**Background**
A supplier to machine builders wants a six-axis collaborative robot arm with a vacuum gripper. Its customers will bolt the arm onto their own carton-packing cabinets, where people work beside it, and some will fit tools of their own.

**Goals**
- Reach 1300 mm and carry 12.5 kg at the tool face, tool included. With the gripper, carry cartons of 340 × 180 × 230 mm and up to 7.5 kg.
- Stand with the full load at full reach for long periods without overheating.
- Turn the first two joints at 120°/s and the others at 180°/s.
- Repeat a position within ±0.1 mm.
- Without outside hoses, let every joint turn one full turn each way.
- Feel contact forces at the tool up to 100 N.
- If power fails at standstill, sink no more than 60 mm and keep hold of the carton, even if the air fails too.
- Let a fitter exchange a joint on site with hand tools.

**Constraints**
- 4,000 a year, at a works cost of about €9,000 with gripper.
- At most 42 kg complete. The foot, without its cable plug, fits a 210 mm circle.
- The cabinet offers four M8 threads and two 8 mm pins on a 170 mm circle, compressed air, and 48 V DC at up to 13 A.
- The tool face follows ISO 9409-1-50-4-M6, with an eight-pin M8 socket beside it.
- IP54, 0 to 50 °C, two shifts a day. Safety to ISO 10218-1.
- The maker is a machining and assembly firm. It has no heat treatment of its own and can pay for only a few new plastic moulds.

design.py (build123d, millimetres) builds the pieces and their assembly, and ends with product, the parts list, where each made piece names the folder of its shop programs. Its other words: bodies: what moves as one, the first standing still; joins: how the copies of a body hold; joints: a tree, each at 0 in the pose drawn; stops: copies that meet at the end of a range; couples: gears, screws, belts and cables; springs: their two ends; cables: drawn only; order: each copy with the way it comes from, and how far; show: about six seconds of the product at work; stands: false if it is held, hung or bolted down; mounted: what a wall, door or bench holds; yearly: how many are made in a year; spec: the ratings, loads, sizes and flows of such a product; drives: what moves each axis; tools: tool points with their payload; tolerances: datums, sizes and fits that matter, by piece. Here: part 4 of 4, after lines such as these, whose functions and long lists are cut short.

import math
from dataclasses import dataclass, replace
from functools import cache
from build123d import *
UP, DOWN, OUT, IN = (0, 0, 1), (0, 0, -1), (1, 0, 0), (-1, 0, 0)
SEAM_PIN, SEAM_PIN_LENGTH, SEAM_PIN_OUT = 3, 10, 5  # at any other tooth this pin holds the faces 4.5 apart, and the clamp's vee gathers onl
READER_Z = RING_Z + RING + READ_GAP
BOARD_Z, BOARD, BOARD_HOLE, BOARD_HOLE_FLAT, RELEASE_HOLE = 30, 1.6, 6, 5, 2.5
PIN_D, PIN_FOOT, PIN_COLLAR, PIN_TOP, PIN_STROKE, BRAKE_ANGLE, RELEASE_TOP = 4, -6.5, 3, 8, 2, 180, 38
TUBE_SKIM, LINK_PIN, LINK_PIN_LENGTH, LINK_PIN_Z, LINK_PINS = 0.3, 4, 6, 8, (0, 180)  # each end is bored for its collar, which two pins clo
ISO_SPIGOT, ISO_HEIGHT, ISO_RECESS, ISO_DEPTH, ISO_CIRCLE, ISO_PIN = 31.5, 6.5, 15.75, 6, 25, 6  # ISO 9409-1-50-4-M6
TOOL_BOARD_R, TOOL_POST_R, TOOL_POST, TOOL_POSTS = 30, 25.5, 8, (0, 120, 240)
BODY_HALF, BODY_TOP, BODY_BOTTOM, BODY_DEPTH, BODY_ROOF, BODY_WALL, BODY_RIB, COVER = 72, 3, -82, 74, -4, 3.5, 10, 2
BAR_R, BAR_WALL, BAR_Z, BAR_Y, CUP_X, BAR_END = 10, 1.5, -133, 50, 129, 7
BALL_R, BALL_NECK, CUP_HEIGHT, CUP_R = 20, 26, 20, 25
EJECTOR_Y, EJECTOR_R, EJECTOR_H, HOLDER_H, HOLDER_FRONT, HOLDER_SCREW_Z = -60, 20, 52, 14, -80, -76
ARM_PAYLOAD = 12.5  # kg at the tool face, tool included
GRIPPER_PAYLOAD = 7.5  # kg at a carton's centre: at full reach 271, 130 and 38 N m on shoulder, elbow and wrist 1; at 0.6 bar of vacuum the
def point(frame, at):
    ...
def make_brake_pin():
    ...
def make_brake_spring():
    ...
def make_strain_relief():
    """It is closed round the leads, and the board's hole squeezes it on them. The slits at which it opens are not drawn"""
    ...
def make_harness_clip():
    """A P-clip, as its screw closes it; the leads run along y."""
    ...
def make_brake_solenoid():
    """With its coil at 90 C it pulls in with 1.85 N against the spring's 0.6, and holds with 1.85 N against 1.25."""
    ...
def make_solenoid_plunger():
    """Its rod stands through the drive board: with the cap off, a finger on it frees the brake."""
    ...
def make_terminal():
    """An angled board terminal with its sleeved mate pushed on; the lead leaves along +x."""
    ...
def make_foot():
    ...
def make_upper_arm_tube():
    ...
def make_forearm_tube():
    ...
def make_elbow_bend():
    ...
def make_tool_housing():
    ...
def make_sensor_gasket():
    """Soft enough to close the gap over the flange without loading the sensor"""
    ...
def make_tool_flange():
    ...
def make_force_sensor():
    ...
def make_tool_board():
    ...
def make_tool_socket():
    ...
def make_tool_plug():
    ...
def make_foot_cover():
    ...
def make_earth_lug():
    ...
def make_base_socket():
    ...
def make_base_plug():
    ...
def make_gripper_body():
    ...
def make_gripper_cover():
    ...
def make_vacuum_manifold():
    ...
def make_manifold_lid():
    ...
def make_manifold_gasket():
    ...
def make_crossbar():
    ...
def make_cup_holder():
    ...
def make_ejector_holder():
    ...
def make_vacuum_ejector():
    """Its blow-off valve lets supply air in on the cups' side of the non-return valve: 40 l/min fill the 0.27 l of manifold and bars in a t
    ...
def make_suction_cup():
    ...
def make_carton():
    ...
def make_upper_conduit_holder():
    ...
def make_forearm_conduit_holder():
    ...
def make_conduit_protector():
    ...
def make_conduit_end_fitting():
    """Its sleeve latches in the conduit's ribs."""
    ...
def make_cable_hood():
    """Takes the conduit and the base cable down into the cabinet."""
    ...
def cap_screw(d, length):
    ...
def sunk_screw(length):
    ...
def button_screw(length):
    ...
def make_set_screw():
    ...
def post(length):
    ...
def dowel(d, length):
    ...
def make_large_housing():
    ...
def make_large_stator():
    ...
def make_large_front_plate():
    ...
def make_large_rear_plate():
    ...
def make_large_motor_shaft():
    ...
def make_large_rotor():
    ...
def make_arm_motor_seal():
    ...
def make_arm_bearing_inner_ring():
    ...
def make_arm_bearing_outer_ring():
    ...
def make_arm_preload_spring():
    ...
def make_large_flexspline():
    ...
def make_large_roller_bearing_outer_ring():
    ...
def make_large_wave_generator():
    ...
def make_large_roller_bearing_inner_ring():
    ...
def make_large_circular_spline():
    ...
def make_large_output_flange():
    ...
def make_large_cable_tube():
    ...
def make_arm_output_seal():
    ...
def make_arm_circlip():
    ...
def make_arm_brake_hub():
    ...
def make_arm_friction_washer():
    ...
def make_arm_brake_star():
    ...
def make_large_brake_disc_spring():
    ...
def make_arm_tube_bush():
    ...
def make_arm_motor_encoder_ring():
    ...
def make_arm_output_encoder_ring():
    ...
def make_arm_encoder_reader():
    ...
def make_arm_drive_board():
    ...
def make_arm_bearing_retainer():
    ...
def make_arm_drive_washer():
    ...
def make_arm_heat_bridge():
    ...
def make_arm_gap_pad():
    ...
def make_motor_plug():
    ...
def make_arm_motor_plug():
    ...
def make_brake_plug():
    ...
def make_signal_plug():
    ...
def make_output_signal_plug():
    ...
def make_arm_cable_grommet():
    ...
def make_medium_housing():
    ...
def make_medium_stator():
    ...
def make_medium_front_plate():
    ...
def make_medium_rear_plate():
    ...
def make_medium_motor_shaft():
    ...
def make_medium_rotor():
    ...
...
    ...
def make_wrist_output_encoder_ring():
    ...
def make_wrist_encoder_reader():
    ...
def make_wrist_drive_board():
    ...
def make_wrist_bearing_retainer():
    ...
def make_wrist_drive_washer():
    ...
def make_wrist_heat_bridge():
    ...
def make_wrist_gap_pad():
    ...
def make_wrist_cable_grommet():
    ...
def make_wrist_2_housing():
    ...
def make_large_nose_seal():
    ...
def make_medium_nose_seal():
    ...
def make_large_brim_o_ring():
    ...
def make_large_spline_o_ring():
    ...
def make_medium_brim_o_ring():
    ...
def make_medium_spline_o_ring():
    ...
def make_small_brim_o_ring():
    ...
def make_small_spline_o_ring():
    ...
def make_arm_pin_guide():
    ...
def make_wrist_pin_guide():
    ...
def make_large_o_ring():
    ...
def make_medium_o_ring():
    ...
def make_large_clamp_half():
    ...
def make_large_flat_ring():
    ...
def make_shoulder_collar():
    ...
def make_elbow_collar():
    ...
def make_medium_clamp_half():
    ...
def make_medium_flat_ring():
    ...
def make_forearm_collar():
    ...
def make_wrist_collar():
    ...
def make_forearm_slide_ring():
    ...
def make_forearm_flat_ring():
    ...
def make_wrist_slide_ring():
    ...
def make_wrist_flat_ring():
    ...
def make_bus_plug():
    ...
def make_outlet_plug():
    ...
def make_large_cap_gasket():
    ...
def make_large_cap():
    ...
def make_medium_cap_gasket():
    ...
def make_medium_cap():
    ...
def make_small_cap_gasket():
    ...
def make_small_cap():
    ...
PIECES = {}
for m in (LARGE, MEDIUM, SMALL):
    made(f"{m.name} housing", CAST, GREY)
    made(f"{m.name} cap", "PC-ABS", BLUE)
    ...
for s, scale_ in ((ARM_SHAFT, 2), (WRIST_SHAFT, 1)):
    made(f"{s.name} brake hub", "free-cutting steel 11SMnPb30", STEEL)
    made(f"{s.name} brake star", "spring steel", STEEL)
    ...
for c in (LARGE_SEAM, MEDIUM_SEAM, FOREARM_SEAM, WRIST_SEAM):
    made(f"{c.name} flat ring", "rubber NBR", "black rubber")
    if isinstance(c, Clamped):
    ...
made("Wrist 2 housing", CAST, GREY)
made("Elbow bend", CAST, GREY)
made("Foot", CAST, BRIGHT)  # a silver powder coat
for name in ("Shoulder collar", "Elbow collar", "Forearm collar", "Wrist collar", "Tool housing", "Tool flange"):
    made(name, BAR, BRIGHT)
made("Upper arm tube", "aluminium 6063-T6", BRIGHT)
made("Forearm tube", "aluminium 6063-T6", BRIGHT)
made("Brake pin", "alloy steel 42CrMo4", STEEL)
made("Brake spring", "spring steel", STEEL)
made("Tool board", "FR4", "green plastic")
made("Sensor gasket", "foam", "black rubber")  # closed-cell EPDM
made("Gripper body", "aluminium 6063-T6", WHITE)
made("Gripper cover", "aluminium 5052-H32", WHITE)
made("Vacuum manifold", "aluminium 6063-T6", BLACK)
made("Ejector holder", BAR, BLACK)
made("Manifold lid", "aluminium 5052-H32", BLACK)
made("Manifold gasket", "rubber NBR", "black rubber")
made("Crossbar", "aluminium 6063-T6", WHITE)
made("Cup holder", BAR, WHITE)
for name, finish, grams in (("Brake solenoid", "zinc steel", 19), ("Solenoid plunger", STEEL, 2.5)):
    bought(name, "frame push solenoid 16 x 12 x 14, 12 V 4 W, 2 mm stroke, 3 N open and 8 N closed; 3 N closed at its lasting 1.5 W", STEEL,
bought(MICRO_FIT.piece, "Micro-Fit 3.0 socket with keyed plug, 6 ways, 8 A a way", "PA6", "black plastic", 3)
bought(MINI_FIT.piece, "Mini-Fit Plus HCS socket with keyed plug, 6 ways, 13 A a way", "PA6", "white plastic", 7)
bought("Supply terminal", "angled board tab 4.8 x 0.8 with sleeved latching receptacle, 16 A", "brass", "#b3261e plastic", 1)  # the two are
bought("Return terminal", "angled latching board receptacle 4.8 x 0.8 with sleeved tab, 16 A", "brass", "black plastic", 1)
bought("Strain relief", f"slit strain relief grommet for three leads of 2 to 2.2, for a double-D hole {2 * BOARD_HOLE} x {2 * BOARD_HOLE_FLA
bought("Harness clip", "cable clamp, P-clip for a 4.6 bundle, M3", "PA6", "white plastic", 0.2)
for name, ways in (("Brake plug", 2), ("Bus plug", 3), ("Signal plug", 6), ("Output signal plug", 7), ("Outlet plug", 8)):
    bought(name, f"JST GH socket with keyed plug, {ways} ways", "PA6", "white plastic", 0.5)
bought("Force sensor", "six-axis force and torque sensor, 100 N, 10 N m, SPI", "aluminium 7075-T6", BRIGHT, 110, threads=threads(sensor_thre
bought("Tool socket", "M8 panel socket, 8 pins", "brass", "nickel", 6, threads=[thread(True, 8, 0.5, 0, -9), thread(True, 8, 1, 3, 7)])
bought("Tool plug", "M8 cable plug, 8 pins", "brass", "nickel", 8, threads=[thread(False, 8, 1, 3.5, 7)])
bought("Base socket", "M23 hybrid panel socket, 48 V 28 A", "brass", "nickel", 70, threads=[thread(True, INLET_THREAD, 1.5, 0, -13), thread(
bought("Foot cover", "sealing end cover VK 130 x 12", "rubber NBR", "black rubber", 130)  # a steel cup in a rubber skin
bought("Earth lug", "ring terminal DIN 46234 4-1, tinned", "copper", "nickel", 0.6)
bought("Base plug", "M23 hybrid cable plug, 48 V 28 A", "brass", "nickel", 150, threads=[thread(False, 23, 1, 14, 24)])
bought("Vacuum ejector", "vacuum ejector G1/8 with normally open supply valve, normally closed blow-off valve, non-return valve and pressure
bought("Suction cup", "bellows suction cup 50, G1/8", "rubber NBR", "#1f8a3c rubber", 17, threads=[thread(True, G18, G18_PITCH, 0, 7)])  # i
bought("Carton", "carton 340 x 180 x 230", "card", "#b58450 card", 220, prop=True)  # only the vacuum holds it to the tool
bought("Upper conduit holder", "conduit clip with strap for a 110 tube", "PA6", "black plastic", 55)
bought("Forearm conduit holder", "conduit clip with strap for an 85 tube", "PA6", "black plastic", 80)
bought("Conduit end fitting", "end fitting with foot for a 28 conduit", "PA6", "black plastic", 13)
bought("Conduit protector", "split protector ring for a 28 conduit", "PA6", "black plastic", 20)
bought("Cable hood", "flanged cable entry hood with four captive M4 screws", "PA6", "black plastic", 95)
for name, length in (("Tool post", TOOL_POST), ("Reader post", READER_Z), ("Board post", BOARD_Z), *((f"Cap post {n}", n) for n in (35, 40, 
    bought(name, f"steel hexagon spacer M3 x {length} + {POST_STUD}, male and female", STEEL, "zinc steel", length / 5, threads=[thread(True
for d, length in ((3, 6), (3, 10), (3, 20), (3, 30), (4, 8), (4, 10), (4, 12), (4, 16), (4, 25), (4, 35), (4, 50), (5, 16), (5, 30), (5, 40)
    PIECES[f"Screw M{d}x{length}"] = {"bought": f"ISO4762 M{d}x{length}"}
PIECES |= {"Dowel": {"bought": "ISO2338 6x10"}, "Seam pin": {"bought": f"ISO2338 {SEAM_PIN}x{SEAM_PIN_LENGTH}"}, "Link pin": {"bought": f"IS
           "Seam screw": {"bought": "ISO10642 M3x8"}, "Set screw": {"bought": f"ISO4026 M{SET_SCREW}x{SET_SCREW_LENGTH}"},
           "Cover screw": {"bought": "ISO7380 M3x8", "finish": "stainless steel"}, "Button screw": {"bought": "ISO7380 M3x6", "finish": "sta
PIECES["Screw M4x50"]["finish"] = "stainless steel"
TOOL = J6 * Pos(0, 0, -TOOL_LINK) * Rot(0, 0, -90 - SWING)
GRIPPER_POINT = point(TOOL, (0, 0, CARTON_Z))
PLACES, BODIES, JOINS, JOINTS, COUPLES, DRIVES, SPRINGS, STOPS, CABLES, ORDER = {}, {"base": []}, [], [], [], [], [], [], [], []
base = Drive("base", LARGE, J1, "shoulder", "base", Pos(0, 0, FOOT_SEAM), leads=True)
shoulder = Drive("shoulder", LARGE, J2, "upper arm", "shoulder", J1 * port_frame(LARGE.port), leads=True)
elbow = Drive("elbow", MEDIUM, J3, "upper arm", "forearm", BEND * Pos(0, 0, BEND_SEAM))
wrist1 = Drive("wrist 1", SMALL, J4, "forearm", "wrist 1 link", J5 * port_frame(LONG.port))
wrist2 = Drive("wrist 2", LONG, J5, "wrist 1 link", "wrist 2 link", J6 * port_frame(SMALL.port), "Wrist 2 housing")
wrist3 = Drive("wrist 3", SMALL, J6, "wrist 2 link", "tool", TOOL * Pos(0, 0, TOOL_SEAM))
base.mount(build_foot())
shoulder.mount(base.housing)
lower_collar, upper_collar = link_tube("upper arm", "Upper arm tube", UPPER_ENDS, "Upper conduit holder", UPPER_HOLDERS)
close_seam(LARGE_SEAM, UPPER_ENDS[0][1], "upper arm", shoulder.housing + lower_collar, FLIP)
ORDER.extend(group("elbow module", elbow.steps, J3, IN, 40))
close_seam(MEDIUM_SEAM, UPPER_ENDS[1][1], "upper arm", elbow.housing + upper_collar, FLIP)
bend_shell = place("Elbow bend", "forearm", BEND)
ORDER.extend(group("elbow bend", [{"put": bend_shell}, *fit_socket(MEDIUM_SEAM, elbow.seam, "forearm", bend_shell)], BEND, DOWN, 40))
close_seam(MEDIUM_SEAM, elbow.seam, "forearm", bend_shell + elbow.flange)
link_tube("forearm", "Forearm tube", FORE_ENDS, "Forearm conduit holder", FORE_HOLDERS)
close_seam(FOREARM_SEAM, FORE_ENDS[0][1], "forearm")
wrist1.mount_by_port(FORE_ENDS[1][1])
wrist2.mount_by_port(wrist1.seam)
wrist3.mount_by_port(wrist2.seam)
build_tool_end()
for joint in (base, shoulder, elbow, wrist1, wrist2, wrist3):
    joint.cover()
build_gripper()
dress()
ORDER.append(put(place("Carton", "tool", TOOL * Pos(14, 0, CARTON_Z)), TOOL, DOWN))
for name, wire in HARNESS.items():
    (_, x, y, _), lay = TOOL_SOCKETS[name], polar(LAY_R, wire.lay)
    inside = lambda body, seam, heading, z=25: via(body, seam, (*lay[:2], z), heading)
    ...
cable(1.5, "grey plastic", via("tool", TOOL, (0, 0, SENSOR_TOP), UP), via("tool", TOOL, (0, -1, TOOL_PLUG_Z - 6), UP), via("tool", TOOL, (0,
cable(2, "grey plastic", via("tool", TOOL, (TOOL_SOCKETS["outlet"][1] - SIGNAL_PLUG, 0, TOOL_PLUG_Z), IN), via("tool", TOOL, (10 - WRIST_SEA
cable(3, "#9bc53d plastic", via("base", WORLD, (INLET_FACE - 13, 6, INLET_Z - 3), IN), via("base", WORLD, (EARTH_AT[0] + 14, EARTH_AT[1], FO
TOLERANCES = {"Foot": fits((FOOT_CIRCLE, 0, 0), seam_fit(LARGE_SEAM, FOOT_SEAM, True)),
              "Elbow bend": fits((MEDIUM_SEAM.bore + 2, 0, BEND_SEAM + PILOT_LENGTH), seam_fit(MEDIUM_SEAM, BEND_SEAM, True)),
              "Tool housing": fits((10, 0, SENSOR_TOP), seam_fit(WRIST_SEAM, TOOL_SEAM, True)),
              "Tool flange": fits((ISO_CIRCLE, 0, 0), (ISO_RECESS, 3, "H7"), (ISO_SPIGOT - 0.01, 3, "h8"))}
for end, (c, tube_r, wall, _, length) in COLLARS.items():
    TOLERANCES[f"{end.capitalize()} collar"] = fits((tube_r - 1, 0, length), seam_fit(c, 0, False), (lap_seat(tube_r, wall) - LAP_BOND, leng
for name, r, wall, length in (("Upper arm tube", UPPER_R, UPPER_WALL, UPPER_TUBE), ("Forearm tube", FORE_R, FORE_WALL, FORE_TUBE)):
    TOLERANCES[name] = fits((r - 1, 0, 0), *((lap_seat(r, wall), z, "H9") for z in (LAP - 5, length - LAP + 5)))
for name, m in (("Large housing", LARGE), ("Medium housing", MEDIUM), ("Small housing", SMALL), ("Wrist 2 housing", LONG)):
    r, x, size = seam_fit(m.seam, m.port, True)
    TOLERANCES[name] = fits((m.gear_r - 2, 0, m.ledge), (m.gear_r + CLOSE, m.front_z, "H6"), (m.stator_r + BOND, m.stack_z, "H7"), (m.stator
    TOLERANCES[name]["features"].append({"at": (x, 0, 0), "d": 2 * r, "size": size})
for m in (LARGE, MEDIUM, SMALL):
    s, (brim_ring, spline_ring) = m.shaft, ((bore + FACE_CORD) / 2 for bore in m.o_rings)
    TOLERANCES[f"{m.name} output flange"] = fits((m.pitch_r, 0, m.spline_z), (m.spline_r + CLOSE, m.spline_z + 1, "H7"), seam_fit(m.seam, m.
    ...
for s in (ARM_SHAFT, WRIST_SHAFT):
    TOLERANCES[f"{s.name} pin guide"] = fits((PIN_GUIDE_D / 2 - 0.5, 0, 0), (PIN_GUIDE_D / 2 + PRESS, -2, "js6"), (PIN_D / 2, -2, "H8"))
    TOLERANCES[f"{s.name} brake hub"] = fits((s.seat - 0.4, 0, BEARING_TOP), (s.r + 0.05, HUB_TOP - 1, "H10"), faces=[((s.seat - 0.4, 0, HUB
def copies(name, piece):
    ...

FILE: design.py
if __name__ == "__main__":
    assembly = Compound(children=[
        *copies("Large housing", make_large_housing()),  # Large housing
        *copies("Seam pin", dowel(SEAM_PIN, SEAM_PIN_LENGTH)),  # Seam pin
        *copies("Large O-ring", make_large_o_ring()),  # Large O-ring
        *copies("Large nose seal", make_large_nose_seal()),  # Large nose seal
        *copies("Large stator", make_large_stator()),  # Large stator
        *copies("Large front plate", make_large_front_plate()),  # Large front plate
        *copies("Large rear plate", make_large_rear_plate()),  # Large rear plate
        *copies("Large motor shaft", make_large_motor_shaft()),  # Large motor shaft
        *copies("Large rotor", make_large_rotor()),  # Large rotor
        *copies("Arm motor seal", make_arm_motor_seal()),  # Arm motor seal
        *copies("Arm bearing inner ring", make_arm_bearing_inner_ring()),  # Arm bearing inner ring
        *copies("Arm bearing outer ring", make_arm_bearing_outer_ring()),  # Arm bearing outer ring
        *copies("Arm preload spring", make_arm_preload_spring()),  # Arm preload spring
        *copies("Arm bearing retainer", make_arm_bearing_retainer()),  # Arm bearing retainer
        *copies("Button screw", button_screw(6)),  # Button screw
        *copies("Large brim O-ring", make_large_brim_o_ring()),  # Large brim O-ring
        *copies("Large spline O-ring", make_large_spline_o_ring()),  # Large spline O-ring
        *copies("Medium brim O-ring", make_medium_brim_o_ring()),  # Medium brim O-ring
        *copies("Medium spline O-ring", make_medium_spline_o_ring()),  # Medium spline O-ring
        *copies("Small brim O-ring", make_small_brim_o_ring()),  # Small brim O-ring
        *copies("Small spline O-ring", make_small_spline_o_ring()),  # Small spline O-ring
        *copies("Arm pin guide", make_arm_pin_guide()),  # Arm pin guide
        *copies("Wrist pin guide", make_wrist_pin_guide()),  # Wrist pin guide
        *copies("Screw M3x10", cap_screw(3, 10)),  # Screw M3x10
        *copies("Large flexspline", make_large_flexspline()),  # Large flexspline
        *copies("Large roller bearing outer ring", make_large_roller_bearing_outer_ring()),  # Large roller bearing outer ring
        *copies("Large wave generator", make_large_wave_generator()),  # Large wave generator
        *copies("Large roller bearing inner ring", make_large_roller_bearing_inner_ring()),  # Large roller bearing inner ring
        *copies("Large circular spline", make_large_circular_spline()),  # Large circular spline
        *copies("Large output flange", make_large_output_flange()),  # Large output flange
        *copies("Large cable tube", make_large_cable_tube()),  # Large cable tube
        *copies("Arm output seal", make_arm_output_seal()),  # Arm output seal
        *copies("Arm circlip", make_arm_circlip()),  # Arm circlip
        *copies("Screw M5x40", cap_screw(5, 40)),  # Screw M5x40
        *copies("Screw M5x30", cap_screw(5, 30)),  # Screw M5x30
        *copies("Arm brake hub", make_arm_brake_hub()),  # Arm brake hub
        *copies("Arm drive washer", make_arm_drive_washer()),  # Arm drive washer
        *copies("Arm friction washer", make_arm_friction_washer()),  # Arm friction washer
        *copies("Arm brake star", make_arm_brake_star()),  # Arm brake star
        *copies("Large brake disc spring", make_large_brake_disc_spring()),  # Large brake disc spring
        *copies("Brake spring", make_brake_spring()),  # Brake spring
        *copies("Brake solenoid", make_brake_solenoid()),  # Brake solenoid
        *copies("Brake pin", make_brake_pin()),  # Brake pin
        *copies("Solenoid plunger", make_solenoid_plunger()),  # Solenoid plunger
        *copies("Screw M3x6", cap_screw(3, 6)),  # Screw M3x6
        *copies("Arm tube bush", make_arm_tube_bush()),  # Arm tube bush
        *copies("Arm motor encoder ring", make_arm_motor_encoder_ring()),  # Arm motor encoder ring
        *copies("Arm output encoder ring", make_arm_output_encoder_ring()),  # Arm output encoder ring
        *copies("Arm encoder reader", make_arm_encoder_reader()),  # Arm encoder reader
        *copies("Set screw", make_set_screw()),  # Set screw
        *copies("Arm heat bridge", make_arm_heat_bridge()),  # Arm heat bridge
        *copies("Arm gap pad", make_arm_gap_pad()),  # Arm gap pad
        *copies("Arm drive board", make_arm_drive_board()),  # Arm drive board
        *copies("Strain relief", make_strain_relief()),  # Strain relief
        *copies("Harness clip", make_harness_clip()),  # Harness clip
        *copies("Supply terminal", make_terminal()),  # Supply terminal
        *copies("Return terminal", make_terminal()),  # Return terminal
        *copies("Bus plug", make_bus_plug()),  # Bus plug
        *copies("Arm motor plug", make_arm_motor_plug()),  # Arm motor plug
        *copies("Motor plug", make_motor_plug()),  # Motor plug
        *copies("Brake plug", make_brake_plug()),  # Brake plug
        *copies("Signal plug", make_signal_plug()),  # Signal plug
        *copies("Output signal plug", make_output_signal_plug()),  # Output signal plug
        *copies("Arm cable grommet", make_arm_cable_grommet()),  # Arm cable grommet
        *copies("Reader post", post(READER_Z)),  # Reader post
        *copies("Board post", post(BOARD_Z)),  # Board post
        *copies("Cap post 60", post(60)),  # Cap post 60
        *copies("Cap post 50", post(50)),  # Cap post 50
        *copies("Cap post 40", post(40)),  # Cap post 40
        *copies("Medium housing", make_medium_housing()),  # Medium housing
        *copies("Medium O-ring", make_medium_o_ring()),  # Medium O-ring
        *copies("Medium nose seal", make_medium_nose_seal()),  # Medium nose seal
        *copies("Medium stator", make_medium_stator()),  # Medium stator
        *copies("Medium front plate", make_medium_front_plate()),  # Medium front plate
        *copies("Medium rear plate", make_medium_rear_plate()),  # Medium rear plate
        *copies("Medium motor shaft", make_medium_motor_shaft()),  # Medium motor shaft
        *copies("Medium rotor", make_medium_rotor()),  # Medium rotor
        *copies("Medium flexspline", make_medium_flexspline()),  # Medium flexspline
        *copies("Medium roller bearing outer ring", make_medium_roller_bearing_outer_ring()),  # Medium roller bearing outer ring
        *copies("Medium wave generator", make_medium_wave_generator()),  # Medium wave generator
        *copies("Medium roller bearing inner ring", make_medium_roller_bearing_inner_ring()),  # Medium roller bearing inner ring
        *copies("Medium circular spline", make_medium_circular_spline()),  # Medium circular spline
        *copies("Medium output flange", make_medium_output_flange()),  # Medium output flange
        *copies("Medium cable tube", make_medium_cable_tube()),  # Medium cable tube
        *copies("Screw M4x35", cap_screw(4, 35)),  # Screw M4x35
        *copies("Screw M4x25", cap_screw(4, 25)),  # Screw M4x25
        *copies("Medium brake disc spring", make_medium_brake_disc_spring()),  # Medium brake disc spring
        *copies("Cap post 45", post(45)),  # Cap post 45
        *copies("Cap post 35", post(35)),  # Cap post 35
        *copies("Small housing", make_small_housing()),  # Small housing
        *copies("Small stator", make_small_stator()),  # Small stator
        *copies("Small front plate", make_small_front_plate()),  # Small front plate
        *copies("Small rear plate", make_small_rear_plate()),  # Small rear plate
        *copies("Small motor shaft", make_small_motor_shaft()),  # Small motor shaft
        *copies("Small rotor", make_small_rotor()),  # Small rotor
        *copies("Wrist motor seal", make_wrist_motor_seal()),  # Wrist motor seal
        *copies("Wrist bearing inner ring", make_wrist_bearing_inner_ring()),  # Wrist bearing inner ring
        *copies("Wrist bearing outer ring", make_wrist_bearing_outer_ring()),  # Wrist bearing outer ring
        *copies("Wrist preload spring", make_wrist_preload_spring()),  # Wrist preload spring
        *copies("Wrist bearing retainer", make_wrist_bearing_retainer()),  # Wrist bearing retainer
        *copies("Small flexspline", make_small_flexspline()),  # Small flexspline
        *copies("Small roller bearing outer ring", make_small_roller_bearing_outer_ring()),  # Small roller bearing outer ring
        *copies("Small wave generator", make_small_wave_generator()),  # Small wave generator
        *copies("Small roller bearing inner ring", make_small_roller_bearing_inner_ring()),  # Small roller bearing inner ring
        *copies("Small circular spline", make_small_circular_spline()),  # Small circular spline
        *copies("Small output flange", make_small_output_flange()),  # Small output flange
        *copies("Small cable tube", make_small_cable_tube()),  # Small cable tube
        *copies("Wrist output seal", make_wrist_output_seal()),  # Wrist output seal
        *copies("Wrist circlip", make_wrist_circlip()),  # Wrist circlip
        *copies("Screw M3x30", cap_screw(3, 30)),  # Screw M3x30
        *copies("Screw M3x20", cap_screw(3, 20)),  # Screw M3x20
        *copies("Wrist brake hub", make_wrist_brake_hub()),  # Wrist brake hub
        *copies("Wrist drive washer", make_wrist_drive_washer()),  # Wrist drive washer
        *copies("Wrist friction washer", make_wrist_friction_washer()),  # Wrist friction washer
        *copies("Wrist brake star", make_wrist_brake_star()),  # Wrist brake star
        *copies("Small brake disc spring", make_small_brake_disc_spring()),  # Small brake disc spring
        *copies("Wrist tube bush", make_wrist_tube_bush()),  # Wrist tube bush
        *copies("Wrist motor encoder ring", make_wrist_motor_encoder_ring()),  # Wrist motor encoder ring
        *copies("Wrist output encoder ring", make_wrist_output_encoder_ring()),  # Wrist output encoder ring
        *copies("Wrist encoder reader", make_wrist_encoder_reader()),  # Wrist encoder reader
        *copies("Wrist heat bridge", make_wrist_heat_bridge()),  # Wrist heat bridge
        *copies("Wrist gap pad", make_wrist_gap_pad()),  # Wrist gap pad
        *copies("Wrist drive board", make_wrist_drive_board()),  # Wrist drive board
        *copies("Wrist cable grommet", make_wrist_cable_grommet()),  # Wrist cable grommet
        *copies("Wrist 2 housing", make_wrist_2_housing()),  # Wrist 2 housing
        *copies("Foot", make_foot()),  # Foot
        *copies("Base socket", make_base_socket()),  # Base socket
        *copies("Base plug", make_base_plug()),  # Base plug
        *copies("Earth lug", make_earth_lug()),  # Earth lug
        *copies("Screw M4x8", cap_screw(4, 8)),  # Screw M4x8
        *copies("Foot cover", make_foot_cover()),  # Foot cover
        *copies("Large clamp half", make_large_clamp_half()),  # Large clamp half
        *copies("Screw M5x16", cap_screw(5, 16)),  # Screw M5x16
        *copies("Large flat ring", make_large_flat_ring()),  # Large flat ring
        *copies("Shoulder collar", make_shoulder_collar()),  # Shoulder collar
        *copies("Elbow collar", make_elbow_collar()),  # Elbow collar
        *copies("Upper arm tube", make_upper_arm_tube()),  # Upper arm tube

        *copies("Link pin", dowel(LINK_PIN, LINK_PIN_LENGTH)),  # Link pin
        *copies("Upper conduit holder", make_upper_conduit_holder()),  # Upper conduit holder
        *copies("Medium clamp half", make_medium_clamp_half()),  # Medium clamp half
        *copies("Screw M4x16", cap_screw(4, 16)),  # Screw M4x16
        *copies("Medium flat ring", make_medium_flat_ring()),  # Medium flat ring
        *copies("Elbow bend", make_elbow_bend()),  # Elbow bend
        *copies("Forearm collar", make_forearm_collar()),  # Forearm collar
        *copies("Wrist collar", make_wrist_collar()),  # Wrist collar
        *copies("Forearm tube", make_forearm_tube()),  # Forearm tube
        *copies("Forearm conduit holder", make_forearm_conduit_holder()),  # Forearm conduit holder
        *copies("Seam screw", sunk_screw(8)),  # Seam screw
        *copies("Forearm slide ring", make_forearm_slide_ring()),  # Forearm slide ring
        *copies("Forearm flat ring", make_forearm_flat_ring()),  # Forearm flat ring
        *copies("Wrist slide ring", make_wrist_slide_ring()),  # Wrist slide ring
        *copies("Wrist flat ring", make_wrist_flat_ring()),  # Wrist flat ring
        *copies("Tool board", make_tool_board()),  # Tool board
        *copies("Outlet plug", make_outlet_plug()),  # Outlet plug
        *copies("Force sensor", make_force_sensor()),  # Force sensor
        *copies("Sensor gasket", make_sensor_gasket()),  # Sensor gasket
        *copies("Screw M4x12", cap_screw(4, 12)),  # Screw M4x12
        *copies("Tool housing", make_tool_housing()),  # Tool housing
        *copies("Tool post", post(TOOL_POST)),  # Tool post
        *copies("Tool flange", make_tool_flange()),  # Tool flange
        *copies("Tool socket", make_tool_socket()),  # Tool socket
        *copies("Tool plug", make_tool_plug()),  # Tool plug
        *copies("Large cap gasket", make_large_cap_gasket()),  # Large cap gasket
        *copies("Large cap", make_large_cap()),  # Large cap
        *copies("Cover screw", button_screw(8)),  # Cover screw
        *copies("Medium cap gasket", make_medium_cap_gasket()),  # Medium cap gasket
        *copies("Medium cap", make_medium_cap()),  # Medium cap
        *copies("Small cap gasket", make_small_cap_gasket()),  # Small cap gasket
        *copies("Small cap", make_small_cap()),  # Small cap
        *copies("Dowel", dowel(ISO_PIN, 10)),  # Dowel
        *copies("Gripper body", make_gripper_body()),  # Gripper body
        *copies("Screw M6x12", cap_screw(6, 12)),  # Screw M6x12
        *copies("Gripper cover", make_gripper_cover()),  # Gripper cover
        *copies("Vacuum manifold", make_vacuum_manifold()),  # Vacuum manifold
        *copies("Crossbar", make_crossbar()),  # Crossbar
        *copies("Manifold gasket", make_manifold_gasket()),  # Manifold gasket
        *copies("Manifold lid", make_manifold_lid()),  # Manifold lid
        *copies("Cup holder", make_cup_holder()),  # Cup holder
        *copies("Suction cup", make_suction_cup()),  # Suction cup
        *copies("Ejector holder", make_ejector_holder()),  # Ejector holder
        *copies("Screw M4x50", cap_screw(4, 50)),  # Screw M4x50
        *copies("Vacuum ejector", make_vacuum_ejector()),  # Vacuum ejector
        *copies("Conduit end fitting", make_conduit_end_fitting()),  # Conduit end fitting
        *copies("Screw M4x10", cap_screw(4, 10)),  # Screw M4x10
        *copies("Cable hood", make_cable_hood()),  # Cable hood
        *copies("Conduit protector", make_conduit_protector()),  # Conduit protector
        *copies("Carton", make_carton()),  # Carton
    ])

# Supply and signals
# 48 V, 13 A at most (615 W): control box (which has the fuse and takes the braking energy), base plug and socket, then the harness from drive board to drive board and on to the tool board.
#   Its leads (1.5 mm2), terminals (16 A) and the boards' planes bear the 13 A all the way; the tool board has a 1 A fuse of its own.
#   The stop button on the pendant has the control box slow the arm and cut this rail; the solenoids then let go and the brake pins engage.
# 12 V, 0.5 A and twice 3.3 V, 0.15 A: made on each drive board for its gate drivers and solenoid, and for each of its two processors with that one's encoder reader.
#   One processor runs the bridge from the motor encoder; the other watches the output encoder and the currents, and cuts the 12 V to gate drivers and solenoid if they disagree.
# 24 V, 0.7 A: made on the tool board for the tool socket, from which the white cable reaches the ejector's supply valve (output 0), blow-off valve (output 1) and pressure switch (input 0); no 12 V setting
#   Without current the supply valve is open and the blow-off valve shut, so a stop keeps the suction; if the air fails too, the non-return valve shuts the manifold.
#   To let go, both valves get current (83 mA each) until the pressure switch reports that the vacuum is gone.
# Each motor (peak 20 A large, 15 A medium, 6 A small): the bridge on its joint's board, by a plug of 26 A a phase (small 16 A) and three orange leads,
#   each of two cores of 1.5 mm2 (small 0.34) that are drawn as one
# Each brake solenoid (36 ohm): the low-side switch and its diode on that board, by a grey lead; fully on for 0.2 s to pull in, then pulsed at 61% by the processor's timer, which is 1.5 W cold.
# Each of a joint's two encoder readers: an SPI input of its own, by a grey lead; the motor's has a plug of six ways, the output's one of seven.
# Force sensor: the tool board's SPI input, by a grey lead. The RS-485 pair is the harness's grey lead. Earth: base socket to its own lug and screw in the foot.
product = {
    "name": "Six-axis collaborative robot arm UR10e with vacuum gripper",
    "yearly": 4000,
    "pieces": PIECES,
    "bodies": BODIES,
    "joins": JOINS,
    "joints": JOINTS,
    "couples": COUPLES,
    "drives": DRIVES,
    "springs": SPRINGS,
    "stops": STOPS,
    "cables": CABLES,
    "order": ORDER,
    "tolerances": TOLERANCES,
    "tools": [{"on": "Tool flange-1", "at": point(TOOL, (0, 0, 0)), "payload_kg": ARM_PAYLOAD}],  # the bare arm's rating; with the gripper on, the controller is set to GRIPPER_POINT and GRIPPER_PAYLOAD
    "show": [{"move": {"shoulder": -14, "elbow": -10, "wrist 1": -24}, "seconds": 1.2},
             {"move": {"base": 55, "shoulder": 8, "elbow": 6, "wrist 1": 14, "wrist 2": 20, "wrist 3": 60}, "seconds": 1.6},
             {"move": {"base": 80, "shoulder": -26, "elbow": 4, "wrist 1": -22, "wrist 2": 0, "wrist 3": 90}, "seconds": 1.4},
             {"move": {"base": 0, "shoulder": 0, "elbow": 0, "wrist 1": 0, "wrist 3": 0}, "seconds": 1.8},
             {"move": {f"{drive['joint']} brake pin": PIN_STROKE for drive in DRIVES}, "seconds": 0.2}],
    "stands": False,
    "mounted": ["Foot-1", "Cable hood-1"],  # on the top plate of the cabinet, to which the four M8 bolts belong
    "spec": {"grams": 33500 + 2700,
             "volts": 48, "watts": 350, "ip": 54, "celsius": [0, 50], "ambient": 50, "mates": [["Tool flange-1", "PCD 50"], ["Foot-1", "PCD 170"]],
             "loads": [{"on": "Tool flange-1", "newtons": 125, "way": DOWN}, {"on": "Vacuum manifold-1", "newtons": 250, "way": OUT},  # the arm's payload, and a hand's push
                       {"on": "Vacuum manifold-1", "newtons": 20 * GRIPPER_PAYLOAD, "way": DOWN, "at": GRIPPER_POINT}],  # the gripper's, lifted at 1 g
             "flows": [{"of": "air", "bar": 0.8, "in": point(TOOL, (CUP_X, BAR_Y, BAR_Z - BALL_NECK)), "out": point(TOOL, (0, EJECTOR_Y, BODY_BOTTOM + 5)), "bore": 4}]},  # a vacuum
}
